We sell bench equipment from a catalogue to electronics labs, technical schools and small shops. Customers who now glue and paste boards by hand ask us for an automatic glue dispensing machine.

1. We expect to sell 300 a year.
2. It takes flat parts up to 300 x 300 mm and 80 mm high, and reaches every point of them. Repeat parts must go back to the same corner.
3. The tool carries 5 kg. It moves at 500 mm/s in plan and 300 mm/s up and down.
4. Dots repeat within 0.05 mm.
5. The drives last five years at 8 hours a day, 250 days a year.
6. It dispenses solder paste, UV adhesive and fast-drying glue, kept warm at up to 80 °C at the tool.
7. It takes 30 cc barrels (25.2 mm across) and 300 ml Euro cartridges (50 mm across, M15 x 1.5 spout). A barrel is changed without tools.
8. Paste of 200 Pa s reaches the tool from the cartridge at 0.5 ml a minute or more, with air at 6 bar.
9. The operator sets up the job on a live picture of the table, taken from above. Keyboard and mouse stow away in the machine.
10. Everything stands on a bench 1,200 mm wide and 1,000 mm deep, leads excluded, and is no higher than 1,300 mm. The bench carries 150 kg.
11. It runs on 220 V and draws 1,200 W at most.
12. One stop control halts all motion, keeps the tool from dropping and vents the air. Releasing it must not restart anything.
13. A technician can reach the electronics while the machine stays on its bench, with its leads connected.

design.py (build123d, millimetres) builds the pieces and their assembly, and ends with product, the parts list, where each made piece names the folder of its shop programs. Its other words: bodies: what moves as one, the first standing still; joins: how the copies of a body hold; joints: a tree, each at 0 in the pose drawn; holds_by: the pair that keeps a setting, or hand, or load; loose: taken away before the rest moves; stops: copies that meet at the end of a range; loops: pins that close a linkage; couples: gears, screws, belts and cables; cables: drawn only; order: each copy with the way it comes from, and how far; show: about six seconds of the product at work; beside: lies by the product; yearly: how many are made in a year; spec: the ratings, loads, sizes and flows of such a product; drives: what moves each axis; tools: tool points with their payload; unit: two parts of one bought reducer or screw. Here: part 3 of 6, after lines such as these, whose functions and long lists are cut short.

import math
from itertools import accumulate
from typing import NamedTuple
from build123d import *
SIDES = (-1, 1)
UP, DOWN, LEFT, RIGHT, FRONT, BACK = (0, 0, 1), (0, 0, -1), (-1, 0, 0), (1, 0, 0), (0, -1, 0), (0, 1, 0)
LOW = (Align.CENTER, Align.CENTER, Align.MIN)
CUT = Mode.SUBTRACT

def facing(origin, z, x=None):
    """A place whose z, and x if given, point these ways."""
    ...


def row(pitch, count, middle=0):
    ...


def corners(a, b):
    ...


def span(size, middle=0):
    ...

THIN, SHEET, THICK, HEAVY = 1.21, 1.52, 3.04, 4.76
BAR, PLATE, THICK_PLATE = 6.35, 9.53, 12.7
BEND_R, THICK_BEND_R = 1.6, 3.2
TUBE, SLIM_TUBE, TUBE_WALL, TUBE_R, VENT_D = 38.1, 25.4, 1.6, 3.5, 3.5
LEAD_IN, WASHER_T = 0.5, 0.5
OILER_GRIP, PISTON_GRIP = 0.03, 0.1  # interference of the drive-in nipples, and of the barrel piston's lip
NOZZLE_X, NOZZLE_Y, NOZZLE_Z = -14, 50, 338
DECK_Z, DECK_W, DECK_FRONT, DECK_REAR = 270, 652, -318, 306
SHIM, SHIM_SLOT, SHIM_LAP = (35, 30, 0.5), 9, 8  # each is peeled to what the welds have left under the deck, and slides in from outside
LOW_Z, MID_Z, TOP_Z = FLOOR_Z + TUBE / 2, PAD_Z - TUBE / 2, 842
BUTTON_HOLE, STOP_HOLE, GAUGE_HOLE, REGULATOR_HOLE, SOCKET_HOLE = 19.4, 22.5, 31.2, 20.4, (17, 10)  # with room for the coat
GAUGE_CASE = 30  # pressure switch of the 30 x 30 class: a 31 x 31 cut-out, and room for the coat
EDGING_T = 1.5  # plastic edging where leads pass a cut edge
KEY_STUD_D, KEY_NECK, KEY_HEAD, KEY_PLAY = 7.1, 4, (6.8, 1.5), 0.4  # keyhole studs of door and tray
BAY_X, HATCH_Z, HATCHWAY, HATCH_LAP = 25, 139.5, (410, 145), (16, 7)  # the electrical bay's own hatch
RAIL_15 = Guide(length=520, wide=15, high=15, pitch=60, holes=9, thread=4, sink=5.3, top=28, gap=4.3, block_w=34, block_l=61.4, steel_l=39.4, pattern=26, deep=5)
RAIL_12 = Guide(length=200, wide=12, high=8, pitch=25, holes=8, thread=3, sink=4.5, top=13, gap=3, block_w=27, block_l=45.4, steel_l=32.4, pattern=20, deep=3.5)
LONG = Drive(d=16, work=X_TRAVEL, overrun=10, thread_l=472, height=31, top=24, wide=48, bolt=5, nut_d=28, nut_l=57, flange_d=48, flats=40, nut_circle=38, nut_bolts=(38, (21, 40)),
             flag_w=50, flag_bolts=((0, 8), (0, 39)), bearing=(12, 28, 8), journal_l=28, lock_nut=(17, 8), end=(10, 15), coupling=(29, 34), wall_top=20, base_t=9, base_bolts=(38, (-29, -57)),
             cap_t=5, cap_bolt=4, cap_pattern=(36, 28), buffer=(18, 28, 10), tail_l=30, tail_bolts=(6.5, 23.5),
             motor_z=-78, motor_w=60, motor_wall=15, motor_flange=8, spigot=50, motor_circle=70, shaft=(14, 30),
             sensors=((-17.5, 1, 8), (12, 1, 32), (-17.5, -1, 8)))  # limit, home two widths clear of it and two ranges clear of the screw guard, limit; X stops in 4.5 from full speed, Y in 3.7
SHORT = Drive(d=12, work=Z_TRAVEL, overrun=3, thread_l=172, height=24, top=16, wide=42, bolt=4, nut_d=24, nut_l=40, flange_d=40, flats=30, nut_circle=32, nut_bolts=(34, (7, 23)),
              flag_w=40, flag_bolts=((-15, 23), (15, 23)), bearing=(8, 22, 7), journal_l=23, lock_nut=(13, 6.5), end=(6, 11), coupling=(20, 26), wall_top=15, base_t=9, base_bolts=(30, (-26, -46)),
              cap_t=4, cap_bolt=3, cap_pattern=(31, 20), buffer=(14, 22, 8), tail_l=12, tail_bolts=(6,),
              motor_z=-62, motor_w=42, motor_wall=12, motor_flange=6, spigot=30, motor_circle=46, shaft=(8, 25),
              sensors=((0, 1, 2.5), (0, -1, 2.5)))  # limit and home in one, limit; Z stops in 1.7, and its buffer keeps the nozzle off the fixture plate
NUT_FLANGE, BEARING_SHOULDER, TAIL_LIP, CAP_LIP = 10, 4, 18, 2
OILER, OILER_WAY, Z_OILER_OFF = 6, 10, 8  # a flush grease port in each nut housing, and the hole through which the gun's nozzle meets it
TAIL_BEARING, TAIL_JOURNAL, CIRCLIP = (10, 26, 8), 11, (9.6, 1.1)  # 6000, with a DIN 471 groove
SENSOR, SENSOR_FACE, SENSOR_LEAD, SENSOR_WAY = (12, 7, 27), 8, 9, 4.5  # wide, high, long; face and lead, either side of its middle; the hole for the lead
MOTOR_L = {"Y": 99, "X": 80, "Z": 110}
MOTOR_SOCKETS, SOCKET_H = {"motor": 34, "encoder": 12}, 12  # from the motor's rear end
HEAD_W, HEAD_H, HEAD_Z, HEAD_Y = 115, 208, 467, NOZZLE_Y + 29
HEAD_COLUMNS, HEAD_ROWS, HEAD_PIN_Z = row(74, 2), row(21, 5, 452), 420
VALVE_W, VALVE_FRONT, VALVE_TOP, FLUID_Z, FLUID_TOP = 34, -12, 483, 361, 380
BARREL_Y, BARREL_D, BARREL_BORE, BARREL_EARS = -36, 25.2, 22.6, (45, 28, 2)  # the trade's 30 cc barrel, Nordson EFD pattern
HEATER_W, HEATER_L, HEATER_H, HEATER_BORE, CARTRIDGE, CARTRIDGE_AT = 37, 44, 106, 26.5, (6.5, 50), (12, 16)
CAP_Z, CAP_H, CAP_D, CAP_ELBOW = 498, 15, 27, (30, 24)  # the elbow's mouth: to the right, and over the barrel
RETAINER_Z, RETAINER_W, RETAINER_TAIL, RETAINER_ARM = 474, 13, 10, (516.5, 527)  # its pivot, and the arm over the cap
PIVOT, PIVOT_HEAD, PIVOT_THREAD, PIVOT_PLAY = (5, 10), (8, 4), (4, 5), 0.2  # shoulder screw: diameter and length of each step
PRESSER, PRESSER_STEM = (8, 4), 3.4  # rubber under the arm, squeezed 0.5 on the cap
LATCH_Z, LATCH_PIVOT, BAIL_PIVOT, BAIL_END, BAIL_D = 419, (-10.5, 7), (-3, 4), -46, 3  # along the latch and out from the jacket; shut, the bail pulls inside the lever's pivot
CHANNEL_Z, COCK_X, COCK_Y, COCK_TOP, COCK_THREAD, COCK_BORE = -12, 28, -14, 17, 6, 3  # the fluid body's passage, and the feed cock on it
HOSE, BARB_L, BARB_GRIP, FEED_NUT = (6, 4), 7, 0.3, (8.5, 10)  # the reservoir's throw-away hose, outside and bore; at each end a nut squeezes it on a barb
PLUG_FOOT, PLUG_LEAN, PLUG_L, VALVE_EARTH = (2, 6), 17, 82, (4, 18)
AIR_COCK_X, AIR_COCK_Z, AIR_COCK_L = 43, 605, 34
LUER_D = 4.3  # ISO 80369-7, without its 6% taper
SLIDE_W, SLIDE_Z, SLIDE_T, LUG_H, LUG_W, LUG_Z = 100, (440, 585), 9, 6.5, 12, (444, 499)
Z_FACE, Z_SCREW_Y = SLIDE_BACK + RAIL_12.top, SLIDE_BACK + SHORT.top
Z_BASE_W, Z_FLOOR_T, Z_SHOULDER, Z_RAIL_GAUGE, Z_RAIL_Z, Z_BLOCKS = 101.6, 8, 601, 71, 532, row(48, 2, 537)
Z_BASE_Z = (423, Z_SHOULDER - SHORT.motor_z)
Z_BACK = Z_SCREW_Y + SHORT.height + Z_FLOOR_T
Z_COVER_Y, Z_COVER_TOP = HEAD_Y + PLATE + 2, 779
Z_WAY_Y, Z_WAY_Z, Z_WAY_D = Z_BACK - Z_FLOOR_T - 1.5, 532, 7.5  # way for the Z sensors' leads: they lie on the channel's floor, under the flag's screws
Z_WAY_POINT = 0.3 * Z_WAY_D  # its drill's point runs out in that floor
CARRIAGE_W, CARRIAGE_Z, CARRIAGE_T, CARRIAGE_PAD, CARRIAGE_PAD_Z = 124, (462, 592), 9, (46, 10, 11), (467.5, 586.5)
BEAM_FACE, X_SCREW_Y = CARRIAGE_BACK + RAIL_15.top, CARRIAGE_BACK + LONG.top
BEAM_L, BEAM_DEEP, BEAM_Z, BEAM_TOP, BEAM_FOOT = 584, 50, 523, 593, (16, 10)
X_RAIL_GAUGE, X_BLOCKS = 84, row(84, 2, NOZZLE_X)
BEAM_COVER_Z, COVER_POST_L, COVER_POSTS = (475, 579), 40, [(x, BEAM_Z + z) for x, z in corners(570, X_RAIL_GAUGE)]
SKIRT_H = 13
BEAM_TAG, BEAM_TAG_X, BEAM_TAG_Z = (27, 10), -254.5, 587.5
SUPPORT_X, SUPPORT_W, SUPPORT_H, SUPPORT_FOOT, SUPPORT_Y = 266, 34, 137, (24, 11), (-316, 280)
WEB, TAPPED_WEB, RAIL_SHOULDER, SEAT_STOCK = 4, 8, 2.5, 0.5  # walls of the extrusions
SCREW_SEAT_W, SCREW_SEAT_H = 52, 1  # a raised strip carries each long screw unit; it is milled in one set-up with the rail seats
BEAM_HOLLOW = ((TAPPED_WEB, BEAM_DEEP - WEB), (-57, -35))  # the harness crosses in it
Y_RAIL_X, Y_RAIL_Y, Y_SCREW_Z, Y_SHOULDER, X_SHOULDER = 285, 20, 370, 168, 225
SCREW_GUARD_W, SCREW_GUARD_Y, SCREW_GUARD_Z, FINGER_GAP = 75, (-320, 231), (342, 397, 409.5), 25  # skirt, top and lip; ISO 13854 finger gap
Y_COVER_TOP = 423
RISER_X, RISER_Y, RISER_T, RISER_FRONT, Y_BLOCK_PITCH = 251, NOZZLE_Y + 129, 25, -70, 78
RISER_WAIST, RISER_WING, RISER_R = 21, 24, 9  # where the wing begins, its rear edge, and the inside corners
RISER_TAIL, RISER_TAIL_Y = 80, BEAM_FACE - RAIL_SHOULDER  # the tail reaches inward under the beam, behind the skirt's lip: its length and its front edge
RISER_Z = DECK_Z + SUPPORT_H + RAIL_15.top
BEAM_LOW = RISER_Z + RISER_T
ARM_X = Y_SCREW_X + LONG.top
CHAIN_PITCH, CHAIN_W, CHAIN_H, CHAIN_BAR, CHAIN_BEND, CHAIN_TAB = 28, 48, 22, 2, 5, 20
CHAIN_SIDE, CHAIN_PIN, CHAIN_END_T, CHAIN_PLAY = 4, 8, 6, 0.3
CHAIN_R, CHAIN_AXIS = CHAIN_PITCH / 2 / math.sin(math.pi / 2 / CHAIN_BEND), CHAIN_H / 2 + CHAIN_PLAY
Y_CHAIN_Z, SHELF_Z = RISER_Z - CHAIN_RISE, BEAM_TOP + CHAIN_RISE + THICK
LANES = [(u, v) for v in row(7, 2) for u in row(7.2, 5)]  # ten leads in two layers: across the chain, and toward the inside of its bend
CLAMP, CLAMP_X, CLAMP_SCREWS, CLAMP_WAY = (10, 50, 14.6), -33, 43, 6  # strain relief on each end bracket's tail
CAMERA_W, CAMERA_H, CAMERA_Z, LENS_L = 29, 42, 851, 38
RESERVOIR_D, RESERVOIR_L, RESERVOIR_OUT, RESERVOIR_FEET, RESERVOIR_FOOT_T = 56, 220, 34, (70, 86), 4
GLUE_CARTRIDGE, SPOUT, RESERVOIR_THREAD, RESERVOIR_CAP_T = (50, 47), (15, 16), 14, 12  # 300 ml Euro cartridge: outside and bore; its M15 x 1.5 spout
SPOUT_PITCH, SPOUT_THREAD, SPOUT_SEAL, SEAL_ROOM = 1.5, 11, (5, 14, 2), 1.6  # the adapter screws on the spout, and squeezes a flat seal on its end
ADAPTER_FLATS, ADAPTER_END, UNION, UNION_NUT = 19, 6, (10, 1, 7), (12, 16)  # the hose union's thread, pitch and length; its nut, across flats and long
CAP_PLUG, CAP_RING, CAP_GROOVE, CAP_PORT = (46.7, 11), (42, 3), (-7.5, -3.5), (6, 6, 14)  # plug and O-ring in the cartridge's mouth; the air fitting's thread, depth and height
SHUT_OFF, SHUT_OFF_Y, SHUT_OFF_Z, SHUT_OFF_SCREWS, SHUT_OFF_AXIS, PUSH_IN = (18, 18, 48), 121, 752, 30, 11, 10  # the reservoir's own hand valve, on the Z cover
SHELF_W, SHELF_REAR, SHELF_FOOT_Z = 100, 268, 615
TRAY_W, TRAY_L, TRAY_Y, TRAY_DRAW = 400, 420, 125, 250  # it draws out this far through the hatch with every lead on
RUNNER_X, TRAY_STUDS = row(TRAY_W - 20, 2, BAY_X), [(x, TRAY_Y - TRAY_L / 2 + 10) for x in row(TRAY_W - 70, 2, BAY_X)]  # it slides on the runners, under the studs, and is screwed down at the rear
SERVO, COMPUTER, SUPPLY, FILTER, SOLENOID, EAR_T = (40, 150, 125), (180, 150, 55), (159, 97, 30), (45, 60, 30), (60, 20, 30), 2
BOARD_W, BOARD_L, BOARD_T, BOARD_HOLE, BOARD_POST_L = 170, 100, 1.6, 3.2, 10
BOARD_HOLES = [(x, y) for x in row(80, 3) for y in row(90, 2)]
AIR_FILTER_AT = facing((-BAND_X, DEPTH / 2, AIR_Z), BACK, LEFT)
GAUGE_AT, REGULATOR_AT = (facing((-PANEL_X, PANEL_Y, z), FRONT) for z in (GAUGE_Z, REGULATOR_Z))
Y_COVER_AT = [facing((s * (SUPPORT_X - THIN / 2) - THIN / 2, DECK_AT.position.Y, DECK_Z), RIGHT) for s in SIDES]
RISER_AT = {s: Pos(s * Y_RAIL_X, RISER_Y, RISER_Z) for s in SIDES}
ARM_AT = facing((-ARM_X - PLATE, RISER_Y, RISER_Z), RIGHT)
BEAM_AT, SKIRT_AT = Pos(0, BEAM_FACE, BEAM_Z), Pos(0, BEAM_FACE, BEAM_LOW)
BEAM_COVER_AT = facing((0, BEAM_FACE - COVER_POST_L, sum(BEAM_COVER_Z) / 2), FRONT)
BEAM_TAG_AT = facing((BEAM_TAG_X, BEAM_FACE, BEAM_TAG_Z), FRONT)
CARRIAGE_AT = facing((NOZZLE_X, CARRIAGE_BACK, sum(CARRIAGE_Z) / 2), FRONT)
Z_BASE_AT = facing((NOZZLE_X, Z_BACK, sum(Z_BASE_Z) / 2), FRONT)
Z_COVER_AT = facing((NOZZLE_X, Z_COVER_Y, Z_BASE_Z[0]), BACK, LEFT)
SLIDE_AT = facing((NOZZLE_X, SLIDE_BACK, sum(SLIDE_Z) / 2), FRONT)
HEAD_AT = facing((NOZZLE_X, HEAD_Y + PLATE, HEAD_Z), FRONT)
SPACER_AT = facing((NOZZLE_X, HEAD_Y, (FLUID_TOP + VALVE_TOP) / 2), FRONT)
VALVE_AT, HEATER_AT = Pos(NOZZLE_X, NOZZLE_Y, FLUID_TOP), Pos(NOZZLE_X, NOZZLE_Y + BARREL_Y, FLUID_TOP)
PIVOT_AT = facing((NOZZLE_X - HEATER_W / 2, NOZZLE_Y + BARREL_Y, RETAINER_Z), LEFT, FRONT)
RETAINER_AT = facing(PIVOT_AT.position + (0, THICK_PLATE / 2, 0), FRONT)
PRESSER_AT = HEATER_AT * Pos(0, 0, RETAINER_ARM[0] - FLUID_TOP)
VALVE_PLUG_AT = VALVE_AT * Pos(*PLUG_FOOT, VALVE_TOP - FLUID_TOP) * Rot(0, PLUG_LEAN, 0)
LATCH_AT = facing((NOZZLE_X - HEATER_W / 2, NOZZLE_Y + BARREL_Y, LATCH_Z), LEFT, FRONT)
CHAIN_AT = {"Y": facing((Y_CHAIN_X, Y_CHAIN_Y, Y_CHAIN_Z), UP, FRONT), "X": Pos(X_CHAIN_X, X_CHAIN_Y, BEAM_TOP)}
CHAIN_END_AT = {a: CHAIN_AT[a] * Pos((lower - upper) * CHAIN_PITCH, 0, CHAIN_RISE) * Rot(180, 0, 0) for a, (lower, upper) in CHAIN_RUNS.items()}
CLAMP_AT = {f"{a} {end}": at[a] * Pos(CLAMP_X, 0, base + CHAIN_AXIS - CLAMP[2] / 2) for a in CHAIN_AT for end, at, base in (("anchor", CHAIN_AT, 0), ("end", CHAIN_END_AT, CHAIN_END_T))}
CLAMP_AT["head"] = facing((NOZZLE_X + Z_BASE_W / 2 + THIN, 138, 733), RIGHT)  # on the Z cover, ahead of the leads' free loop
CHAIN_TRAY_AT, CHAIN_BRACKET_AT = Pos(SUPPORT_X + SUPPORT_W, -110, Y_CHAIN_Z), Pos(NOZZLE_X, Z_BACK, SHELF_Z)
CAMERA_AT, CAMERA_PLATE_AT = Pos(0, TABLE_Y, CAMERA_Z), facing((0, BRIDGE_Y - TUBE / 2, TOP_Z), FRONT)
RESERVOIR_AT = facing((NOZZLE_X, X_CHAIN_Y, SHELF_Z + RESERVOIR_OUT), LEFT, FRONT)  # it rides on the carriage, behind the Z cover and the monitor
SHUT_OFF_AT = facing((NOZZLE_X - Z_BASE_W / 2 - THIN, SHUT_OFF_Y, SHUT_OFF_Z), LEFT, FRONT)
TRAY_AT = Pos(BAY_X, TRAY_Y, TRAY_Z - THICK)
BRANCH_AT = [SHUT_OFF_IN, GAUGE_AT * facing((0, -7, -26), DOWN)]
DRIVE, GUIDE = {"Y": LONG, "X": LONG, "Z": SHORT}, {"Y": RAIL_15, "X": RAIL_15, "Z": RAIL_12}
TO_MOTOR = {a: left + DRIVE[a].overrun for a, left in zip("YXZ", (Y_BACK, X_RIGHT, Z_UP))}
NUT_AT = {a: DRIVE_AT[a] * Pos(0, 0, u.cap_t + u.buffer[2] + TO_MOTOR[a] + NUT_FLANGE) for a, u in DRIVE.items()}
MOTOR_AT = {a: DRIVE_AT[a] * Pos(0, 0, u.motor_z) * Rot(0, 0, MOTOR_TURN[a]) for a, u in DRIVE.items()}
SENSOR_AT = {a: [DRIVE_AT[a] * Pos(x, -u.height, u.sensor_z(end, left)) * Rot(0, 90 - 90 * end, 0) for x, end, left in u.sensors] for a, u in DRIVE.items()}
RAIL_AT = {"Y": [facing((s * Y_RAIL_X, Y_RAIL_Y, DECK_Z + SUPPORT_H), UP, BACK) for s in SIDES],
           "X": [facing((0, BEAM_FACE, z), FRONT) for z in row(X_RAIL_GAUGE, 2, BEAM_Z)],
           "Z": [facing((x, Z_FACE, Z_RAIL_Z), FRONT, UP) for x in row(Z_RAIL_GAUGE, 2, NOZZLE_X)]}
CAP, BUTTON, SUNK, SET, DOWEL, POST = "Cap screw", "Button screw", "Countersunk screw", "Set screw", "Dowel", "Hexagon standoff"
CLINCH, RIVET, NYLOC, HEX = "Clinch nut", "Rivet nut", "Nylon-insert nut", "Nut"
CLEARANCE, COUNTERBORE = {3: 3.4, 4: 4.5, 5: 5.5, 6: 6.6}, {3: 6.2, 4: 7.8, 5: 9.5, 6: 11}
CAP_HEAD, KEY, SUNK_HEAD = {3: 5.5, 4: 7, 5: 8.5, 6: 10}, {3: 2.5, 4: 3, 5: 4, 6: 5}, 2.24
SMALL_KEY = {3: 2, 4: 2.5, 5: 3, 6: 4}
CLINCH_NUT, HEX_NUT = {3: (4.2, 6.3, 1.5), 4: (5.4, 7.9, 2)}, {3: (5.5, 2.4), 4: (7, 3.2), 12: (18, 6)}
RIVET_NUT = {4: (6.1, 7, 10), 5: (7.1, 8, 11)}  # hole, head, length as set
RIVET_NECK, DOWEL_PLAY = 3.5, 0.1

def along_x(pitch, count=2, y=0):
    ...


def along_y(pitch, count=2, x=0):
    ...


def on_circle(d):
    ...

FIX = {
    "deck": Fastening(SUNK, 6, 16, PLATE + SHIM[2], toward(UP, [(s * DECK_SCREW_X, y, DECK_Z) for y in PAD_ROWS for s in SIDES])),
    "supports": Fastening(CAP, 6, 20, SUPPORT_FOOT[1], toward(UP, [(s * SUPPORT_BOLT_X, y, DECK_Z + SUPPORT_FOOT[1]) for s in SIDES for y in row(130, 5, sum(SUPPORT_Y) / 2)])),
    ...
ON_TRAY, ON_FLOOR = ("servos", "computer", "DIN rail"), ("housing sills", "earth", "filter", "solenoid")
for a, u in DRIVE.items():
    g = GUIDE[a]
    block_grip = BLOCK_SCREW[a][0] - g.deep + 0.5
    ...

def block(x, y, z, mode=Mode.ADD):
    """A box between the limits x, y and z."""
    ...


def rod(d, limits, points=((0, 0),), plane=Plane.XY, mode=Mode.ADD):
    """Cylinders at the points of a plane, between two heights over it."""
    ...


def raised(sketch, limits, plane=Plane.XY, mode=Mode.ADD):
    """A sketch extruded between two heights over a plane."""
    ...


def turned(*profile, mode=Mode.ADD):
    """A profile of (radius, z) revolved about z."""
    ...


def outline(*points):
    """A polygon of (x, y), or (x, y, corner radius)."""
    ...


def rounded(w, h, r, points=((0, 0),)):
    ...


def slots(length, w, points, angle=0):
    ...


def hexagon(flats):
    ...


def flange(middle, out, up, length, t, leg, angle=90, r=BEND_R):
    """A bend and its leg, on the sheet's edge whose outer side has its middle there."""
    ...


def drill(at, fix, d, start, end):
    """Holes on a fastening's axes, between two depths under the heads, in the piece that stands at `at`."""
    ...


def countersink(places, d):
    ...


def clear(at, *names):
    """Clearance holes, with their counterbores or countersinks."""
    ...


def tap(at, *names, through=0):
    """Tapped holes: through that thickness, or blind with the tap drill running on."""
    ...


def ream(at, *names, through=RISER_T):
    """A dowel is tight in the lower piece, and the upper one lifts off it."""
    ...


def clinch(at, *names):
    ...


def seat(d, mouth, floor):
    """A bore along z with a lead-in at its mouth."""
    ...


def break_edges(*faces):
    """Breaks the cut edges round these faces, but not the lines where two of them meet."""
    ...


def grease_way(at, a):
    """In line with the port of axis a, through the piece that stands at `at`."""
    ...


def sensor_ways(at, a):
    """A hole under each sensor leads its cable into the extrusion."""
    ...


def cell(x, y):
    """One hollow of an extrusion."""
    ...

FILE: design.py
def make_y_cover(deburred=True):
    half, top = (DECK_REAR - DECK_FRONT) / 2 - 1, Y_COVER_TOP - DECK_Z
    with BuildPart() as cover:
        raised(outline((-half, 0.5), (half, 0.5), (half, top, 3), (-half, top, 3)), (0, THIN))
        if deburred:
            break_edges(*cover.faces().filter_by(Axis.Z))
        clear(Y_COVER_AT[1], "Y covers")
        grease_way(Y_COVER_AT[0], "Y")
    return cover.part


def make_screw_guard():
    """Roofs the Y screw. The drive arm runs in its slot, and stays a finger's gap from either end"""
    (low, level, high), (front, rear), bend = SCREW_GUARD_Z, SCREW_GUARD_Y, BEND_R + THIN
    inner, outer = -SUPPORT_X - SUPPORT_W, -SUPPORT_X - SUPPORT_W - SCREW_GUARD_W
    arm, middle = 2 * LONG.housing_l + 10, NUT_AT["Y"].position.Y + TO_MOTOR["Y"] - LONG.travel / 2
    with BuildPart() as guard:
        block((outer + bend, inner - bend), SCREW_GUARD_Y, (level, level + THIN))
        flange((inner - bend, (front + rear) / 2, level), RIGHT, UP, rear - front, THIN, high - level - bend)
        flange((outer + bend, (front + rear) / 2, level + THIN), LEFT, DOWN, rear - front, THIN, level + THIN - low - bend)
        raised(rounded(PLATE + 4, LONG.travel + arm + 2 * FINGER_GAP, 3, [(-ARM_X - PLATE / 2, middle)]), (level, level + THIN), mode=CUT)
        drill(Pos(), FIX["Y housing"], COUNTERBORE[LONG.bolt], -SCREW_GUARD_W, 0)  # the driver's way
        clear(Pos(), "screw guard")
    return guard.part


def make_chain_tray():
    bend = BEND_R + SHEET
    with BuildPart() as tray:
        block((bend, CHAIN_W + 10), span(320), (-SHEET, 0))
        flange((bend, 0, 0), LEFT, DOWN, 320, SHEET, 20)
        clear(CHAIN_TRAY_AT, "chain tray")
        clinch(CHAIN_TRAY_AT, "Y chain")
    return tray.part


def riser(s):
    """Joins two Y blocks to the beam; its wing reaches out to the drive arm, or to the cable chain. The beam is driven at one end only, and the tail keeps it square."""
    inner, waist, wing, rear = RISER_X - Y_RAIL_X, RISER_WAIST, ARM_X - Y_RAIL_X, BEAM_FACE + BEAM_DEEP + BEAM_FOOT[0] - RISER_Y
    tip, front = inner - RISER_TAIL, RISER_TAIL_Y - RISER_Y
    points = [(inner, RISER_FRONT, 2), (wing, RISER_FRONT, 2), (wing, RISER_WING, 2), (waist, RISER_WING, RISER_R), (waist, rear, 2),
              (tip, rear, 2), (tip, front, 2), (inner, front, RISER_R)]
    with BuildPart() as piece:
        raised(outline(*[(s * x, y, r) for x, y, r in points]), (0, RISER_T))
        block((s * tip, s * inner), (RISER_FRONT, rear), (0, RISER_T - SKIRT_H), CUT)
        clear(RISER_AT[s], "Y blocks")
        tap(RISER_AT[s], "beam", through=RISER_T)
        ream(RISER_AT[s], "beam dowels")
        if s < 0:
            tap(RISER_AT[s], "arm")
        else:
            clear(RISER_AT[s], "Y chain end")
    return piece.part


def make_drive_riser():
    return riser(-1)


def make_idle_riser():
    return riser(1)


def make_drive_arm():
    rear, level = NUT_AT["Y"].position.Y - RISER_Y, Y_SCREW_Z - RISER_Z
    front, half = rear - LONG.housing_l - 2, LONG.wide / 2 + 4
    with BuildPart() as arm:
        raised(outline((front, level - half, 5), (rear, level - half, 10), (RISER_WING, 0, 10), (RISER_WING, RISER_T, 3), (RISER_FRONT, RISER_T, 10), (front, level + half, 10)), (0, PLATE))
        clear(ARM_AT, "arm", "Y housing")
    return arm.part

# ================================================================ X axis
def beam_section(stock=0):
    """The beam's extrusion, with stock on its rail seats and its screw seat. The screw lies in the channel, and the harness in the lower hollow"""
    low, top, toe = BEAM_LOW - BEAM_Z, BEAM_TOP - BEAM_Z, BEAM_DEEP + BEAM_FOOT[0]
    half, floor, shoulder = LONG.motor_w / 2 + 1, X_SCREW_Y + LONG.height - BEAM_FACE, stock - (X_RAIL_GAUGE + RAIL_15.wide) / 2
    groove, strip = floor + SCREW_SEAT_H, SCREW_SEAT_W / 2
    with BuildSketch(mode=Mode.PRIVATE) as section:
        add(outline((-RAIL_SHOULDER, low, 1), (toe, low), (toe, low + BEAM_FOOT[1], 1), (BEAM_DEEP, low + BEAM_FOOT[1], 1.5), (BEAM_DEEP, top, 1), (-stock, top), (-stock, half),
                    (groove, half, 0.8), (groove, strip), (floor - stock, strip), (floor - stock, -strip), (groove, -strip), (groove, -half, 0.8),
                    (-stock, -half), (-stock, shoulder), (-RAIL_SHOULDER, shoulder)))
        add(cell(*BEAM_HOLLOW), mode=CUT)
        add(cell((floor + TAPPED_WEB, BEAM_DEEP - WEB), (-half, half)), mode=CUT)
        add(cell((TAPPED_WEB, BEAM_DEEP - WEB), (half + WEB, top - 6)), mode=CUT)
    return section.sketch


def make_beam():
    with BuildPart() as beam:
        raised(beam_section(), span(BEAM_L), Plane.YZ)
        clear(BEAM_AT, "beam")
        ream(BEAM_AT, "beam dowels")
        tap(BEAM_AT, "X rails", "X bracket", "X tail", "X sensors", "cover posts", "skirt", "X chain", through=TAPPED_WEB)
        tap(BEAM_AT, "beam tag", "beam blanks")
        countersink([BEAM_AT.inverse() * place for place in FIX["beam blanks"].places], SUNK_HEAD * FIX["beam blanks"].d)
        ream(BEAM_AT, "X dowels", through=TAPPED_WEB)
        sensor_ways(BEAM_AT, "X")
        grease_way(BEAM_AT, "X")
    return beam.part


def make_beam_tag():
    with BuildPart() as tag:
        raised(rounded(*BEAM_TAG, 1), (0, THIN))
        clear(BEAM_TAG_AT, "beam tag")
    return tag.part


def make_beam_cover():
    with BuildPart() as cover:
        raised(rounded(BEAM_L + 4, BEAM_COVER_Z[1] - BEAM_COVER_Z[0], 2), (0, THICK))
        clear(BEAM_COVER_AT, "beam cover")
    return cover.part


def make_beam_skirt():
    """Keeps the lower rail's grease off the work."""
    bend = BEND_R + THIN
    front, half, notch = bend - COVER_POST_L - THICK, RISER_X - 1, RISER_TAIL_Y - 1 - BEAM_FACE
    end = [(half, front), (half, notch, RISER_R - 1), (half - RISER_TAIL, notch, 3), (half - RISER_TAIL, 28)]  # notched round the riser's tail
    with BuildPart() as skirt:
        raised(outline(*end, *[(-x, *rest) for x, *rest in end[::-1]]), (-THIN, 0))
        flange((0, front, 0), FRONT, DOWN, 2 * half, THIN, SKIRT_H - bend)
        clear(SKIRT_AT, "skirt")
    return skirt.part


def make_carriage_plate():
    """Its two pads reach past the beam cover to the Z base"""
    with BuildPart() as plate:
        raised(rounded(CARRIAGE_W, CARRIAGE_Z[1] - CARRIAGE_Z[0], 3), (0, CARRIAGE_T))
        for z in CARRIAGE_PAD_Z:
            block(span(CARRIAGE_PAD[0]), span(CARRIAGE_PAD[2], z - sum(CARRIAGE_Z) / 2), (CARRIAGE_T, CARRIAGE_T + CARRIAGE_PAD[1]))
        clear(CARRIAGE_AT, "X blocks", "X housing")
        tap(CARRIAGE_AT, "Z base", through=CARRIAGE_T + CARRIAGE_PAD[1])
        ream(CARRIAGE_AT, "Z base dowels")
    return plate.part


def make_chain_bracket():
    """A shelf: the X chain ends under it, and the reservoir lies on it"""
    bend = THICK_BEND_R + THICK
    with BuildPart() as bracket:
        block(span(SHELF_W), (bend, SHELF_REAR - Z_BACK), (-THICK, 0))
        flange((0, bend, 0), FRONT, DOWN, SHELF_W, THICK, SHELF_Z - SHELF_FOOT_Z - bend, r=THICK_BEND_R)
        clear(CHAIN_BRACKET_AT, "chain bracket", "X chain end")
        clinch(CHAIN_BRACKET_AT, "reservoir")
    return bracket.part


# ================================================================ Z axis and head
def make_z_base():
    length, face = Z_BASE_Z[1] - Z_BASE_Z[0], Z_BACK - Z_FACE
    with BuildPart() as base:
        Box(Z_BASE_W, length, face + RAIL_SHOULDER - 1, align=LOW)
        block((-(Z_RAIL_GAUGE + RAIL_12.wide) / 2, Z_BASE_W), span(length), (face, 2 * face), CUT)  # rail seats, with a shoulder for the left rail
        block(span(SHORT.wide + 2), span(length), (Z_FLOOR_T, face), CUT)
        way = (Z_WAY_Z - sum(Z_BASE_Z) / 2, Z_BACK - Z_WAY_Y)
        rod(Z_WAY_D, (SHORT.wide / 2, Z_BASE_W), [way], Plane.YZ, CUT)
        with Locations(facing((SHORT.wide / 2, *way), LEFT)):
            Cone(Z_WAY_D / 2, 0, Z_WAY_POINT, align=LOW, mode=CUT)
        grease_way(Z_BASE_AT, "Z")
        clear(Z_BASE_AT, "Z base")
        ream(Z_BASE_AT, "Z base dowels")
        tap(Z_BASE_AT, "Z bracket", "Z tail", "Z sensors", through=Z_FLOOR_T)
        tap(Z_BASE_AT, "Z rails", "Z cover", "chain bracket")
    return base.part


def make_z_slide():
    middle = sum(SLIDE_Z) / 2
    with BuildPart() as slide:
        raised(rounded(SLIDE_W, SLIDE_Z[1] - SLIDE_Z[0], 3), (0, SLIDE_T))
        for x in HEAD_COLUMNS:
            block(span(LUG_W, x), [z - middle for z in LUG_Z], (SLIDE_T, SLIDE_T + LUG_H))
        clear(SLIDE_AT, "Z blocks", "Z housing")
        tap(SLIDE_AT, "head plate", through=SLIDE_T + LUG_H)
    return slide.part


def make_z_cover():
    bend = BEND_R + THIN
    half, high, leg = Z_BASE_W / 2 - BEND_R, Z_COVER_TOP - Z_BASE_Z[0] - bend, Z_BACK - 2 - Z_COVER_Y - bend
    with BuildPart() as cover:
        block((-half, half), (0, high), (0, THIN))
        for s in SIDES:
            flange((s * half, high / 2, 0), (s, 0, 0), UP, high, THIN, leg)
        flange((0, high, 0), BACK, UP, 2 * half, THIN, leg)
        raised(rounded(LUG_W + 2, 2 * (LUG_Z[1] + TO_MOTOR["Z"] + 3 - Z_BASE_Z[0]), 2, [(x, 0) for x in HEAD_COLUMNS]), (0, THIN), mode=CUT)  # for the slide's lugs
        raised(slots(30, 10, [(Z_WAY_Z - Z_BASE_Z[0], Z_WAY_Y + 10 - Z_COVER_Y)], 90), (-Z_BASE_W, 0), Plane.YZ, CUT)
        grease_way(Z_COVER_AT, "Z")
        clinch(Z_COVER_AT, "head clamp", "shut-off")
        clear(Z_COVER_AT, "Z cover")
    return cover.part


def make_head_plate():
    """Five rows of holes give three working heights."""
    with BuildPart() as plate:
        raised(rounded(HEAD_W, HEAD_H, 4), (0, PLATE))
        with Locations(*[(x, z - HEAD_Z, PLATE) for x in HEAD_COLUMNS for z in HEAD_ROWS]):
            CounterSinkHole(CLEARANCE[6] / 2, SUNK_HEAD * 6 / 2, counter_sink_angle=90)
        rod(CLEARANCE[4], (0, PLATE), [(x, HEAD_PIN_Z - HEAD_Z) for x in HEAD_COLUMNS], mode=CUT)
        clear(HEAD_AT, "valve")
        tap(HEAD_AT, "head earth", through=PLATE)
    return plate.part


def make_valve_spacer():
    """Keeps the valve's heat out of the head plate"""
    with BuildPart() as spacer:
        raised(rounded(VALVE_W, 90, 3), (0, BAR))
        drill(SPACER_AT, FIX["valve"], CLEARANCE[4], PLATE, PLATE + BAR)
    return spacer.part


def make_barrel_jacket():
    """It stands on the fluid body's two dowels, and the latch alone holds it down."""
    dowels = FIX["jacket dowels"]
    with BuildPart() as jacket:
        Box(HEATER_W, HEATER_L, HEATER_H, align=LOW)
        seat(HEATER_BORE, HEATER_H, 0)
        rod(CARTRIDGE[0], (HEATER_H - CARTRIDGE[1], HEATER_H), [CARTRIDGE_AT], mode=CUT)
        rod(PIVOT_THREAD[0], (-HEATER_W / 4, 0), plane=Plane(HEATER_AT.inverse() * PIVOT_AT), mode=CUT)
        drill(HEATER_AT, dowels, dowels.d + DOWEL_PLAY, -2, dowels.grip)
        ream(HEATER_AT, "retainer stop", through=HEATER_W / 2)
        tap(HEATER_AT, "latch", through=HEATER_W / 4)
        tap(HEATER_AT, "cartridge", through=CARTRIDGE[0])
    return jacket.part


def make_cap_retainer():
    """Presses the barrel into its Luer seat, and swings forward by hand to free it. The origin lies on its back face, level with its pivot's axis."""
    (under, top), w = (z - RETAINER_Z for z in RETAINER_ARM), RETAINER_W
    pivot = Plane(RETAINER_AT.inverse() * PIVOT_AT)
    with BuildPart() as retainer:
        raised(outline((-w, -RETAINER_TAIL, 1), (0, -RETAINER_TAIL, 1), (0, under, 3.5), (HEATER_W - 2, under, 1), (HEATER_W - 2, top, 4), (-w, top, 11)), (0, THICK_PLATE))
        raised(slots(11, 3.6, along_y(16, x=-w / 2), 90).moved(Pos(0, 26)), (0, THICK_PLATE), mode=CUT)
        raised(slots(12, 3.6, [(8.5, (under + top) / 2)]), (0, THICK_PLATE), mode=CUT)
        rod(CLEARANCE[4], (0, THICK_PLATE), [(-4, under + 3.5)], mode=CUT)
        rod(PIVOT[0], (0, w), plane=pivot, mode=CUT)
        rod(PIVOT_HEAD[0] + 0.5, (PIVOT[1] - PIVOT_PLAY, w), plane=pivot, mode=CUT)
        rod(PRESSER_STEM, (0, top - under), plane=Plane(RETAINER_AT.inverse() * PRESSER_AT), mode=CUT)
    return retainer.part


# ================================================================ camera plate and electrics
def make_camera_plate():
    top = CAMERA_Z + CAMERA_H - TOP_Z
    with BuildPart() as plate:
        raised(outline((-36, -12, 4), (36, -12, 4), (36, 12, 4), (18, top, 4), (-18, top, 4), (-36, 12, 4)), (0, HEAVY))
        clear(CAMERA_PLATE_AT, "camera plate", "camera")
    return plate.part


def make_electrical_tray():
    with BuildPart() as tray:
        raised(rounded(TRAY_W, TRAY_L, 6), (0, THICK))
        for x in (x - BAY_X for x, _ in TRAY_STUDS):  # a slot with a lead-in for each stud
            raised(slots(28, CLEARANCE[KEY_NECK], [(x, -TRAY_L / 2)], 90), (0, THICK), mode=CUT)
            raised(outline((x - 6, -TRAY_L / 2), (x + 6, -TRAY_L / 2), (x, 6 - TRAY_L / 2)), (0, THICK), mode=CUT)
        clear(TRAY_AT, "tray", "supply")
        clinch(TRAY_AT, *ON_TRAY)
        tap(TRAY_AT, "board posts", through=THICK)
    return tray.part


def make_terminal_board():
    with BuildPart() as board:
        raised(rounded(BOARD_W, BOARD_L, 2), (0, BOARD_T))
        rod(BOARD_HOLE, (0, BOARD_T), BOARD_HOLES, mode=CUT)
    return board.part


# ================================================================ bought: fasteners
def make_fastener(kind, d, length):
    with BuildPart() as piece:
        if kind == DOWEL:
            Cylinder(d / 2, length, align=LOW)
            chamfer(piece.edges().filter_by(GeomType.CIRCLE), LEAD_IN)
        elif kind == SET:
            turned((0, -length), (0.38 * d, -length), (d / 2, 0.12 * d - length), (d / 2, 0), (0, 0))
            raised(hexagon(d / 2), (-0.4 * d, 0), mode=CUT)
        elif kind == POST:
            high = COVER_POST_L if d == 4 else BOARD_POST_L
            raised(hexagon(HEX_NUT[d][0]), (0, high))
            rod(d, (-length, 0))
            rod(d, (high - length - 1, high), mode=CUT)
        else:
            head = {CAP: [(d / 2, 0), (CAP_HEAD[d] / 2, 0), (CAP_HEAD[d] / 2, d), (0, d)],
                    BUTTON: [(d / 2, 0), (0.95 * d, 0), (0.86 * d, 0.22 * d), (0.42 * d, 0.55 * d), (0, 0.55 * d)],
                    SUNK: [(d / 2, d * (1 - SUNK_HEAD) / 2), (SUNK_HEAD * d / 2, 0), (0, 0)]}[kind]
            turned((0, -length), (d / 2, -length), *head)
            raised(hexagon((KEY if kind == CAP else SMALL_KEY)[d]), (head[-1][1] - 0.4 * d, head[-1][1]), mode=CUT)
    return piece.part


def make_nut(kind, d):
    with BuildPart() as nut:
        if kind == CLINCH:
            shank, body, high = CLINCH_NUT[d]
            rod(body, (0, high))
            rod(shank, (-0.9, 0))
        elif kind == RIVET:  # as set, with its neck folded behind the tube's wall
            r, head, length = RIVET_NUT[d][0] / 2, RIVET_NUT[d][1] / 2, RIVET_NUT[d][2]
            turned((0, 0), (head, 0), (r, head - r), (r, TUBE_WALL), (r + 1, TUBE_WALL), (r + 1, RIVET_NECK), (r, RIVET_NECK), (r, length), (0, length))
            rod(CLEARANCE[d], (0, RIVET_NECK), mode=CUT)
        else:
            raised(hexagon(HEX_NUT[d][0]), (0, HEX_NUT[d][1]))
        if kind == NYLOC:
            rod(HEX_NUT[d][0] - 0.4, (0, 1.25 * d))
        Hole(d / 2)
    return nut.part


def make_ring(bore, outside, wide):
    with BuildPart() as ring:
        Cylinder(outside / 2, wide, align=LOW)
        Hole(bore / 2)
    return ring.part


def make_deck_shim():
    """The origin lies on the screw's axis"""
    length, wide, t = SHIM
    with BuildPart() as shim:
        raised(rounded(length, wide, 3, [(length / 2 - SHIM_LAP, 0)]), (0, t))
        raised(slots(2 * SHIM_LAP + SHIM_SLOT, SHIM_SLOT, [(-SHIM_LAP, 0)]), (0, t), mode=CUT)
    return shim.part


def make_panel_nut(d, flats, high):
    with BuildPart() as nut:
        raised(hexagon(flats), (-SHEET - high, -SHEET))
        rod(d, (-SHEET - high, 0), mode=CUT)
    return nut.part


# ================================================================ bought: guides, screws, bearings and motors
def rail_section(g, play=0):
    w, h = g.wide / 2 + play, g.high
    half = [(w, -play), (w, 0.45 * h), (w - h / 8, 0.58 * h), (w - h / 8, 0.68 * h), (w, 0.8 * h), (w, h + play)]
    return outline(*half, *[(-x, y) for x, y in reversed(half)])


def make_rail(a):
    with BuildPart() as rail:
        raised(rail_section(GUIDE[a]), span(GUIDE[a].length), Plane.YZ)
        clear(RAIL_AT[a][0], f"{a} rails")
    return rail.part


def make_guide_block(g):
    with BuildPart() as piece:
        block(span(g.steel_l), span(g.block_w), (g.gap, g.top))
        block(span(g.block_l), span(g.block_w - 1), (g.gap, g.top - 1))  # end caps with their wipers
        raised(rail_section(g, 0.05), span(g.block_l), Plane.YZ, CUT)
        rod(g.thread, (g.top - g.deep, g.top), corners(g.pattern, g.pattern), mode=CUT)
    return piece.part


def make_ball_screw(u):
    tip = -u.journal_l - u.end[1]
    with BuildPart() as screw:
        rod(u.d, (0, u.thread_l))
        rod(u.bearing[0], (-u.journal_l, 0))
        rod(u.end[0], (tip, 0))
        if u is LONG:
            groove = u.thread_l + TAIL_BEARING[2]
            rod(TAIL_BEARING[0], (0, u.thread_l + TAIL_JOURNAL))
            turned((CIRCLIP[0] / 2, groove), (u.d, groove), (u.d, groove + CIRCLIP[1]), (CIRCLIP[0] / 2, groove + CIRCLIP[1]), mode=CUT)
        ends = screw.edges().filter_by(GeomType.CIRCLE).sort_by(Axis.Z)
        chamfer([ends[0], ends[-1]], LEAD_IN)
    return screw.part


def make_ball_nut(a):
    u = DRIVE[a]
    with BuildPart() as nut:
        rod(u.flange_d, (-NUT_FLANGE, 0))
        block(span(u.flange_d), span(u.flats), (-NUT_FLANGE, 0), Mode.INTERSECT)
        rod(u.nut_d - 0.02, (0, u.housing_l))  # g6
        Hole(u.d / 2 + 0.2)
        with Locations((0, 0, u.housing_l / 2)):
            Torus(u.nut_d / 2 + 1, 2, mode=CUT)  # grease groove
        rod(2, (0, u.nut_d), [(0, u.housing_l / 2)], Plane.XZ, CUT)
        clear(NUT_AT[a], f"{a} nut")
    return nut.part


def make_oiler():
    with BuildPart() as oiler:
        turned((0, -OILER), (OILER / 2 - LEAD_IN, -OILER), ((OILER + OILER_GRIP) / 2, LEAD_IN - OILER), ((OILER + OILER_GRIP) / 2, 0), (2.2, 0), (1, -1), (0, -0.6))
    return oiler.part


def make_inner_ring(bore, outside, wide):
    return make_ring(bore, bore + 0.32 * (outside - bore), wide)


def make_outer_ring(bore, outside, wide):
    """With its balls and seals, which stand back from both faces."""
    inner, lip = bore / 2 + 0.16 * (outside - bore) + 0.05, outside / 2 - 0.16 * (outside - bore)
    with BuildPart() as ring:
        turned((inner, 0.3), (lip, 0.3), (lip, 0), (outside / 2, 0), (outside / 2, wide), (lip, wide), (lip, wide - 0.3), (inner, wide - 0.3))
    return ring.part


def make_lock_nut(u):
    with BuildPart() as nut:
        raised(hexagon(u.lock_nut[0]), (-u.lock_nut[1], -2))
        rod(u.lock_nut[0] - 1, (-2, 0))
        Hole(u.bearing[0] / 2)
    return nut.part


def make_circlip():
    with BuildPart() as clip:
        rod(12.5, (0, 1), [(0, 0.35)])
        block(span(7), (-8, -3), (0, 1))
        Hole(CIRCLIP[0] / 2)
        block(span(1), (-9, 0), (0, 1), CUT)
        rod(1.5, (0, 1), along_x(4, y=-6.4), mode=CUT)
    return clip.part


def make_coupling(u):
    d, length = u.coupling
    with BuildPart() as coupling:
        for z in (0, -0.6 * length):
            rod(d, (z - 0.4 * length, z))
        rod(d - 3, (-length, 0))  # disc pack
        rod(u.end[0], (-length, 0), mode=CUT)
        rod(u.shaft[0], (-length, -0.45 * length), mode=CUT)
        rod(d / 6, (d / 8, d), [(0.36 * d, -k * length) for k in (0.2, 0.8)], Plane.XZ, CUT)  # the hubs' clamp screws
    return coupling.part


def make_servo_motor(a):
    u, length = DRIVE[a], MOTOR_L[a]
    w = u.spigot + 10
    with BuildPart() as motor:
        raised(rounded(w, w, 3), (-length, 0))
        raised(rounded(CAP_HEAD[u.bolt] + 7, CAP_HEAD[u.bolt] + 7, 4, on_circle(u.motor_circle + 8)), (-length, -u.motor_flange), mode=CUT)
        rod(u.spigot - 0.02, (0, 2.5))  # h7
        for z in MOTOR_SOCKETS.values():
            block((w / 2, w / 2 + SOCKET_H), span(16), span(14, z - length))
        rod(u.shaft[0] + 0.1, (-10, 3), mode=CUT)
        rod(w / 2 + 0.6, (-0.6 * length - 0.1, -9.9), mode=CUT)
        clear(MOTOR_AT[a], f"{a} motor")
    return motor.part


def make_servo_rotor(a):
    u = DRIVE[a]
    with BuildPart() as rotor:
        rod(u.shaft[0], (-10, u.shaft[1]))
        chamfer(rotor.edges().sort_by(Axis.Z)[-1], LEAD_IN)
        rod(u.spigot / 2 + 5, (-0.6 * MOTOR_L[a], -10))
    return rotor.part


def make_sensor():
    with BuildPart() as sensor:
        block(span(SENSOR[0]), (0, SENSOR[1]), span(SENSOR[2]))
        clear(SENSOR_AT["Z"][0], "Z sensors")
    return sensor.part


def chain_cheeks(start, end, z=0):
    for s in SIDES:
        raised(slots(end - start + CHAIN_H, CHAIN_H, [((start + end) / 2, z)]), (s * (CHAIN_W / 2 - CHAIN_SIDE), s * CHAIN_W / 2), Plane.XZ)


def chain_pivot(x, z, way, pin):
    """Halves both cheeks for the next link, which lies that way: the inner halves carry the pins, the outer ones the sockets."""
    side, middle = CHAIN_W / 2, (CHAIN_W - CHAIN_SIDE) / 2
    for s in SIDES:
        lap = [s * y for y in ((middle - CHAIN_PLAY / 2, side) if pin else (side - CHAIN_SIDE, middle + CHAIN_PLAY / 2))]
        rod(CHAIN_H + CHAIN_PLAY, lap, [(x, z)], Plane.XZ, CUT)
        block((x - 6 * way, x + CHAIN_H * way), lap, span(CHAIN_H + CHAIN_PLAY, z), CUT)
        if pin:
            rod(CHAIN_PIN - CHAIN_PLAY, (s * (side - CHAIN_SIDE), s * (side - 0.6)), [(x, z)], Plane.XZ)
        else:
            rod(CHAIN_PIN, (0, s * side), [(x, z)], Plane.XZ, CUT)


def make_chain_link():
    """The stops that keep it between straight and its least radius lie inside its cheeks"""
    with BuildPart() as link:
        chain_cheeks(0, CHAIN_PITCH)
        for s in SIDES:
            block(span(9, CHAIN_PITCH / 2), span(CHAIN_W - CHAIN_SIDE), (s * (CHAIN_H / 2 - CHAIN_BAR), s * CHAIN_H / 2))
        chain_pivot(0, 0, -1, pin=False)
        chain_pivot(CHAIN_PITCH, 0, 1, pin=True)
    return link.part


def end_bracket(base, pin):
    """The origin lies on its seat, in line with the pivot; the chain leaves toward +x, and the tail carries a lead clamp."""
    tail = span(CLAMP[0], CLAMP_X)
    chain_cheeks(tail[1] + CHAIN_H / 2 + 1, 0, base + CHAIN_AXIS)
    block((tail[0], -8), span(CLAMP[1]), (0, base + CHAIN_BAR))
    block(tail, span(CLAMP[1]), (0, base + CHAIN_AXIS - CLAMP[2] / 2))
    chain_pivot(0, base + CHAIN_AXIS, 1, pin)


def make_chain_anchor():
    with BuildPart() as anchor:
        end_bracket(0, pin=True)
        clear(CHAIN_AT["X"], "X chain")
        tap(CHAIN_AT["X"], "X anchor clamp", through=CHAIN_H)
    return anchor.part


def make_chain_end():
    with BuildPart() as end:
        end_bracket(CHAIN_END_T, pin=False)
        tap(CHAIN_END_AT["X"], "X chain end", "X end clamp", through=CHAIN_H)
    return end.part


def make_lead_clamp():
    with BuildPart() as clamp:
        raised(rounded(*CLAMP[:2], 2), (0, CLAMP[2]))
        rod(CLAMP_WAY, span(CLAMP[0]), [(u, CLAMP[2] / 2 + v) for u, v in LANES], Plane.YZ, CUT)
        clear(CLAMP_AT["X anchor"], "X anchor clamp")
    return clamp.part


def make_edging(w, h, r, limits, lips):
    """Lines an opening between two z, with a lip at each of the given heights."""
    with BuildPart() as edging:
        raised(rounded(w, h, r), limits)
        for z in lips:
            raised(rounded(w + 4, h + 4, r + 2), (z, z + EDGING_T))
        raised(rounded(w - 2 * EDGING_T, h - 2 * EDGING_T, r - EDGING_T), (limits[0] - EDGING_T, limits[1] + EDGING_T), mode=CUT)
    return edging.part


# ================================================================ bought: valve and fluid
def make_valve_actuator():
    plug = Plane(VALVE_AT.inverse() * VALVE_PLUG_AT)
    with BuildPart() as valve:
        raised(rounded(VALVE_W, HEAD_Y - BAR - NOZZLE_Y - VALVE_FRONT, 2, [(0, (HEAD_Y - BAR - NOZZLE_Y + VALVE_FRONT) / 2)]), (0, VALVE_TOP - FLUID_TOP))
        rod(7, (-3, PLUG_L), plane=plug)  # socket and plug of the piezo stack
        rod(9, (PLUG_L - 22, PLUG_L - 8), plane=plug)
        rod(5, (0, VALVE_TOP - FLUID_TOP + 4), [VALVE_EARTH])  # earth terminal
        tap(VALVE_AT, "valve")
    return valve.part


def make_fluid_body():
    low, side = FLUID_Z - FLUID_TOP, (HEATER_W + 1) / 2
    lip, under = -HEATER_W / 2 - BAIL_PIVOT[1] - BAIL_D / 2 - 0.1, LATCH_Z + BAIL_END + BAIL_D / 2 - FLUID_TOP
    with BuildPart() as body:
        block((-side, side), (BARREL_Y - HEATER_L / 2, 20), (low, 0))
        chamfer(body.edges().filter_by(Axis.Y).group_by(Axis.Z)[0], 1.5)
        raised(outline((-side, -1), (lip - 2, -1, 1.5), (lip - 2, under - 2), (lip, under - 2), (lip, under), (-side, under)), span(11, -BARREL_Y), Plane.XZ)  # hook for the latch's bail
        rod(LUER_D, (-8, 0), [(0, BARREL_Y)], mode=CUT)
        rod(2, (CHANNEL_Z - 1, 0), [(0, BARREL_Y)], mode=CUT)
        rod(1.8, (0, -BARREL_Y), [(0, CHANNEL_Z)], Plane.XZ, CUT)
        rod(2, (low, CHANNEL_Z + 2), mode=CUT)
        rod(COCK_BORE, (-1, side), [(COCK_Y, CHANNEL_Z)], Plane.YZ, CUT)  # second inlet, for the reservoir
        rod(COCK_THREAD, (side - COCK_THREAD, side), [(COCK_Y, CHANNEL_Z)], Plane.YZ, CUT)
        ream(VALVE_AT, "jacket dowels")
    return body.part


def barb(foot):
    """A tail for the glue hose"""
    r, tip = HOSE[1] / 2, foot + BARB_L
    turned((0, foot), (r, foot), (r, tip - 3), (r + BARB_GRIP, tip - 3), (r - 0.1, tip), (0, tip))


def make_feed_cock():
    """Drawn open. Shut, the valve works from the barrel alone."""
    seat_x, shoulder = (HEATER_W + 1) / 2 - COCK_X, COCK_TOP - FEED_NUT[1]
    with BuildPart() as cock:
        rod(10, (CHANNEL_Z - 5, shoulder))
        barb(shoulder)
        rod(9, (seat_x, 0), [(0, CHANNEL_Z)], Plane.YZ)
        rod(COCK_THREAD, (seat_x - COCK_THREAD, 0), [(0, CHANNEL_Z)], Plane.YZ)
        raised(slots(12, 3.5, [(0, -1)], 90), (0, 13), Plane.XZ)  # handle
        rod(COCK_BORE, (seat_x - COCK_THREAD, 0), [(0, CHANNEL_Z)], Plane.YZ, CUT)
        rod(HOSE[1], (CHANNEL_Z - 2, shoulder - 2), mode=CUT)
        rod(COCK_BORE, (0, COCK_TOP), mode=CUT)
    return cock.part


def make_air_cock():
    """A hand valve in the barrel's air tube. Shut, it vents the barrel."""
    with BuildPart() as cock:
        rod(9, (0, AIR_COCK_L))
        for z in (0, AIR_COCK_L - 4):
            rod(11, (z, z + 4))
        rod(12, (8, AIR_COCK_L - 10))
        rod(8, (0, 17), plane=Plane((0, 0, 13), z_dir=(2, 0, -1)))  # knob
        Hole(2)
    return cock.part


def make_nozzle_heater():
    top = FLUID_Z - FLUID_TOP
    with BuildPart() as heater:
        raised(outline((-19, top), (-19, top - 20, 15), (19, top - 20, 15), (19, top)), span(28), Plane.XZ)
        rod(6, (top - 20, top), mode=CUT)
    return heater.part


def make_nozzle():
    top, tip = FLUID_Z - FLUID_TOP, NOZZLE_Z - FLUID_TOP
    with BuildPart() as nozzle:
        turned((1, top), (3, top), (3, tip + 3), (0.8, tip), (0.3, tip), (1, tip + 3))
    return nozzle.part


def make_nozzle_knob():
    with BuildPart() as knob:
        rod(11, (14, 22), [(0, FLUID_Z - FLUID_TOP - 9)], Plane.XZ)
        chamfer(knob.edges().sort_by(Axis.Y)[0], 1.5)
    return knob.part


def make_barrel():
    r, top = BARREL_D / 2, CAP_Z - FLUID_TOP
    with BuildPart() as barrel:
        turned((0, -8), (LUER_D / 2, -8), (LUER_D / 2, 0), (3.5, 0), (r, 6), (r, top), (0, top))
        raised(slots(*BARREL_EARS[:2], [(0, 0)], 90), (top - BARREL_EARS[2], top))
        turned((0, -8), (1, -8), (1, 1), (BARREL_BORE / 2, 7), (BARREL_BORE / 2, top), (0, top), mode=CUT)
    return barrel.part


def make_barrel_piston():
    lip = (BARREL_BORE + PISTON_GRIP) / 2
    with BuildPart() as piston:
        turned((0, 76), (lip, 82), (lip, 94), (lip - 1, 94), (lip - 1, 83), (0, 77.5))
    return piston.part

def make_barrel_cap():
    """A quarter turn locks it under the barrel's ears, which take the air's push."""
    long, wide, t = BARREL_EARS
    with BuildPart() as cap:
        rod(CAP_D, (0, CAP_H))
        rod(13, (0, CAP_ELBOW[0] - 5), [(0, CAP_H / 2)], Plane.YZ)
        for s in SIDES:  # ramps, which the retainer's rubber climbs before it drops on the flat
            raised(outline((s * 6, CAP_H), (s * CAP_D, CAP_H), (s * CAP_D, CAP_H - 10)), span(CAP_D), Plane.YZ, CUT)
        raised(slots(long + 6, wide + 7, [(0, 0)], 90), (-2 * t, 3))
        block(span(long), span(wide + 2), (-2 * t, 0), CUT)
        rod(long + 0.6, (-t - 0.1, 0), mode=CUT)
        rod(BARREL_BORE, (-8, 0))
        rod(15, (-8, CAP_H - 5), mode=CUT)
        rod(4, (0, CAP_ELBOW[0]), [(0, CAP_H / 2)], Plane.YZ, CUT)
    return cap.part


def make_cap_elbow():
    x, top = CAP_ELBOW
    with BuildPart() as elbow:
        rod(10, (2, top - 3), [(x, 0)])
        rod(4, (x - 15, x), [(0, CAP_H / 2)], Plane.YZ)
        rod(2.5, (x - 15, x), [(0, CAP_H / 2)], Plane.YZ, CUT)
        rod(4, (5, top), [(x, 0)], mode=CUT)
    return elbow.part


def make_shoulder_screw():
    with BuildPart() as screw:
        rod(PIVOT_THREAD[0], (-PIVOT_THREAD[1], 0))
        rod(PIVOT[0] - 0.04, (0, PIVOT[1]))
        rod(PIVOT_HEAD[0], (PIVOT[1], PIVOT[1] + PIVOT_HEAD[1]))
        raised(hexagon(3), (PIVOT[1] + 2, PIVOT[1] + PIVOT_HEAD[1]), mode=CUT)
    return screw.part


def make_presser():
    with BuildPart() as presser:
        turned((0, -PRESSER[1]), (PRESSER[0] / 2, -PRESSER[1], 1.5), (PRESSER[0] / 2, 0), (PRESSER_STEM / 2, 0), (PRESSER_STEM / 2, 7), (0, 7))
    return presser.part


def make_cartridge_heater():
    with BuildPart() as heater:
        rod(CARTRIDGE[0] - 0.05, (-CARTRIDGE[1], 6.5))  # the lead leaves its head sideways, under the barrel cap
    return heater.part


def make_valve_latch():
    with BuildPart() as base:
        raised(rounded(16, 46, 2), (0, 1.5))
        block(span(8), span(6, LATCH_PIVOT[0]), (0, LATCH_PIVOT[1] + 3))
        rod(2.5, span(13), [LATCH_PIVOT], Plane.YZ)
        clear(LATCH_AT, "latch")
    return base.part


def make_latch_lever():
    with BuildPart() as lever:
        raised(outline((-14, 1.5, 3), (14, 1.5), (14, 15, 4), (-4, 18, 4), (-14, 17, 2)), span(13), Plane.YZ)
        block(span(10), (-14, 12), (0, 13), CUT)
        rod(2.6, span(13), [LATCH_PIVOT], Plane.YZ, CUT)
        rod(BAIL_D + 0.05, span(13), [BAIL_PIVOT], Plane.YZ, CUT)
    return lever.part


def make_latch_bail():
    start, z = BAIL_PIVOT
    path = rounded(20, start - BAIL_END, 3, [(0, (start + BAIL_END) / 2)]).moved(Pos(0, 0, z)).wires()[0]
    with BuildPart() as bail:
        with BuildSketch(Plane(path @ 0, z_dir=path % 0)):
            Circle(BAIL_D / 2)
        sweep(path=path)
    return bail.part


def make_reservoir():
    """The retainer that bears the air's pressure; z points to its open end"""
    half, (across, along) = RESERVOIR_L / 2, RESERVOIR_FEET
    with BuildPart() as reservoir:
        rod(RESERVOIR_D, (-half, half))
        for z in row(along, 2):
            block(span(across + 12), (-RESERVOIR_OUT, RESERVOIR_FOOT_T - RESERVOIR_OUT), span(12, z))
            block(span(36), (-RESERVOIR_OUT, 0), span(12, z))
        rod(GLUE_CARTRIDGE[0] + 0.5, (4 - half, half), mode=CUT)
        Hole(SPOUT[0] / 2 + 0.5)
        raised(slots(160, 6, [(0, -10)], 90), span(RESERVOIR_D), Plane.YZ, CUT)  # sight slots
        clear(RESERVOIR_AT, "reservoir")
    return reservoir.part


def make_glue_cartridge():
    (outside, bore), foot = GLUE_CARTRIDGE, 4 - RESERVOIR_L / 2
    with BuildPart() as cartridge:
        rod(outside, (foot, RESERVOIR_L / 2))
        rod(SPOUT[0], (-RESERVOIR_L / 2 - SPOUT[1], foot))
        rod(bore, (foot + 2, RESERVOIR_L / 2), mode=CUT)
        Hole(HOSE[1] / 2)
    return cartridge.part


def make_cartridge_piston():
    lip, top = (GLUE_CARTRIDGE[1] + PISTON_GRIP) / 2, RESERVOIR_L / 2 - CAP_PLUG[1] - 6
    with BuildPart() as piston:
        turned((0, top - 24), (lip - 1, top - 24), (lip, top - 22), (lip, top), (lip - 1.2, top), (lip - 1.2, top - 22), (0, top - 22))
    return piston.part


def make_spout_adapter():
    """The origin lies on the spout's end, and z points along the hose"""
    shoulder = ADAPTER_END + UNION[2]
    with BuildPart() as adapter:
        raised(hexagon(ADAPTER_FLATS), (-SPOUT_THREAD, ADAPTER_END))
        rod(UNION[0], (ADAPTER_END, shoulder))
        barb(shoulder)
        rod(SPOUT[0], (-SPOUT_THREAD, SEAL_ROOM), mode=CUT)
        Hole(COCK_BORE / 2)
    return adapter.part


def make_hose_nut():
    """Screwed home on the adapter's hexagon, it squeezes the hose on the barb. The origin lies at the barb's foot"""
    (flats, length), mouth = UNION_NUT, -UNION[2]
    with BuildPart() as nut:
        raised(hexagon(flats), (mouth, mouth + length))
        turned((0, mouth), (UNION[0] / 2, mouth), (UNION[0] / 2, 1), (HOSE[0] / 2, 3), (HOSE[0] / 2, length), (0, length), mode=CUT)
    return nut.part


def make_cap_ring():
    bore, cord = CAP_RING
    with BuildPart() as ring:
        Torus((bore + cord) / 2, cord / 2)
    return ring.part


def make_cap_fitting():
    d, deep, high = CAP_PORT
    with BuildPart() as fitting:
        rod(d, (-deep, 0))
        raised(hexagon(10), (0, 5))
        rod(9.5, (0, high))
        rod(4, (high - PUSH_IN, high), mode=CUT)
        Hole(1.25)
    return fitting.part


def make_shut_off():
    """Drawn open. A quarter turn shuts the air off the reservoir and vents it, while the barrel stays under pressure"""
    wide, high, length = SHUT_OFF
    way = [(0, SHUT_OFF_AXIS)]
    with BuildPart() as valve:
        raised(slots(SHUT_OFF_SCREWS + 10, 10, [(0, 0)]), (0, EAR_T))
        raised(rounded(wide, length - 2 * PUSH_IN, 3), (0, high))
        rod(11, span(length), way, Plane.XZ)
        rod(wide - 2, (high, high + 4))
        raised(slots(24, 5, [(0, 0)], 90), (high + 4, high + 13))  # knob
        rod(2.5, span(length), way, Plane.XZ, CUT)
        for e in SIDES:
            rod(4, (e * (length / 2 - PUSH_IN), e * length / 2), way, Plane.XZ, CUT)
        rod(2, (wide / 2 - 4, wide / 2), [(5, SHUT_OFF_AXIS)], Plane.YZ, CUT)  # vent
        clear(SHUT_OFF_AT, "shut-off")
    return valve.part


def make_reservoir_cap():
    r, tip, (low, high) = CAP_PLUG[0] / 2, -CAP_PLUG[1], CAP_GROOVE
    with BuildPart() as cap:
        rod(RESERVOIR_D + 8, (-RESERVOIR_THREAD, RESERVOIR_CAP_T))
        with PolarLocations(RESERVOIR_D / 2 + 6, 12):  # finger grips
            rod(7, (-RESERVOIR_THREAD, RESERVOIR_CAP_T), mode=CUT)
        rod(RESERVOIR_D, (-RESERVOIR_THREAD, 0), mode=CUT)
        turned((0, tip), (r - 1, tip), (r, tip + 2), (r, low), (CAP_RING[0] / 2, low), (CAP_RING[0] / 2, high), (r, high), (r, 0), (0, 0))
        rod(CAP_PORT[0], (RESERVOIR_CAP_T - CAP_PORT[1] - 2, RESERVOIR_CAP_T), mode=CUT)
        Hole(2)
    return cap.part


def make_air_filter():
    with BuildPart() as unit:
        raised(rounded(68, 38, 3), (0, EAR_T))
        raised(rounded(40, 36, 4), (0, 42))
        rod(32, (18, 80), [(0, 23)], Plane.XZ)  # bowl
        rod(22, (-30, -18), [(0, 23)], Plane.XZ)  # shut-off knob
        rod(13, (20, 34), [(0, 28)], Plane.YZ)  # push-in inlet for 8 mm tube
        rod(8, (22, 34), [(0, 28)], Plane.YZ, CUT)
        rod(12, (-12, 0))
        clear(AIR_FILTER_AT, "air filter")
    return unit.part


def make_regulator():
    with BuildPart() as regulator:
        turned((0, 0), (14, 0), (14, 4), (12, 4), (12, 22, 2), (6, 22), (6, 21), (0, 21))
        with PolarLocations(12.6, 16):
            rod(2.4, (7, 22), mode=CUT)
        rod(20, (-42, 0))
    return regulator.part


def make_pressure_switch():
    with BuildPart() as switch:
        raised(rounded(34, 34, 2), (0, 6))
        raised(rounded(GAUGE_CASE, GAUGE_CASE, 1), (-26, 0))
        raised(rounded(GAUGE_HOLE - 0.4, GAUGE_HOLE - 0.4, 1), (0.2 - SHEET, 0))  # the bezel's rim centres it
        block(span(25), (-6, 12), (5, 6), CUT)
        raised(rounded(6, 3, 1, along_x(9, 3, -11)), (6, 7))
        rod(4, (-10, 0), plane=Plane(GAUGE_AT.inverse() * BRANCH_AT[1]), mode=CUT)  # push-in port
    return switch.part


def make_branch_fitting():
    with BuildPart() as fitting:
        rod(4, (-10, 0))
        raised(slots(20, 10, [(0, 0)]), (0, 20))
        rod(2.5, (-10, 5), mode=CUT)
        block(span(12), span(2.5), (4, 7), CUT)
        rod(4, (7, 20), along_x(10), mode=CUT)
    return fitting.part


def make_switch_clip():
    with BuildPart() as clip:
        raised(rounded(37, 37, 2), (-SHEET - 6, -SHEET))
        raised(rounded(GAUGE_CASE, GAUGE_CASE, 1), (-SHEET - 6, 0), mode=CUT)
    return clip.part


def make_pane(w, h, r=0.1):
    with BuildPart() as pane:
        raised(rounded(w, h, r), (0, 1))
    return pane.part


# ================================================================ bought: controls, screen, beacon, feet and flap fittings
def make_button_body():
    with BuildPart() as body:
        turned((0, -30), (9.5, -30), (9.5, 0), (11, 0), (11, 1), (10, 2), (7.3, 2), (7.3, -3), (0, -3))
        for x in row(4.75, 3):
            block(span(0.5, x), span(2.8), (-37, -30))
    return body.part


def make_button_cap():
    with BuildPart() as cap:
        turned((0, -3), (7.25, -3), (7.25, 2.3, 0.6), (0, 2.3))
    return cap.part
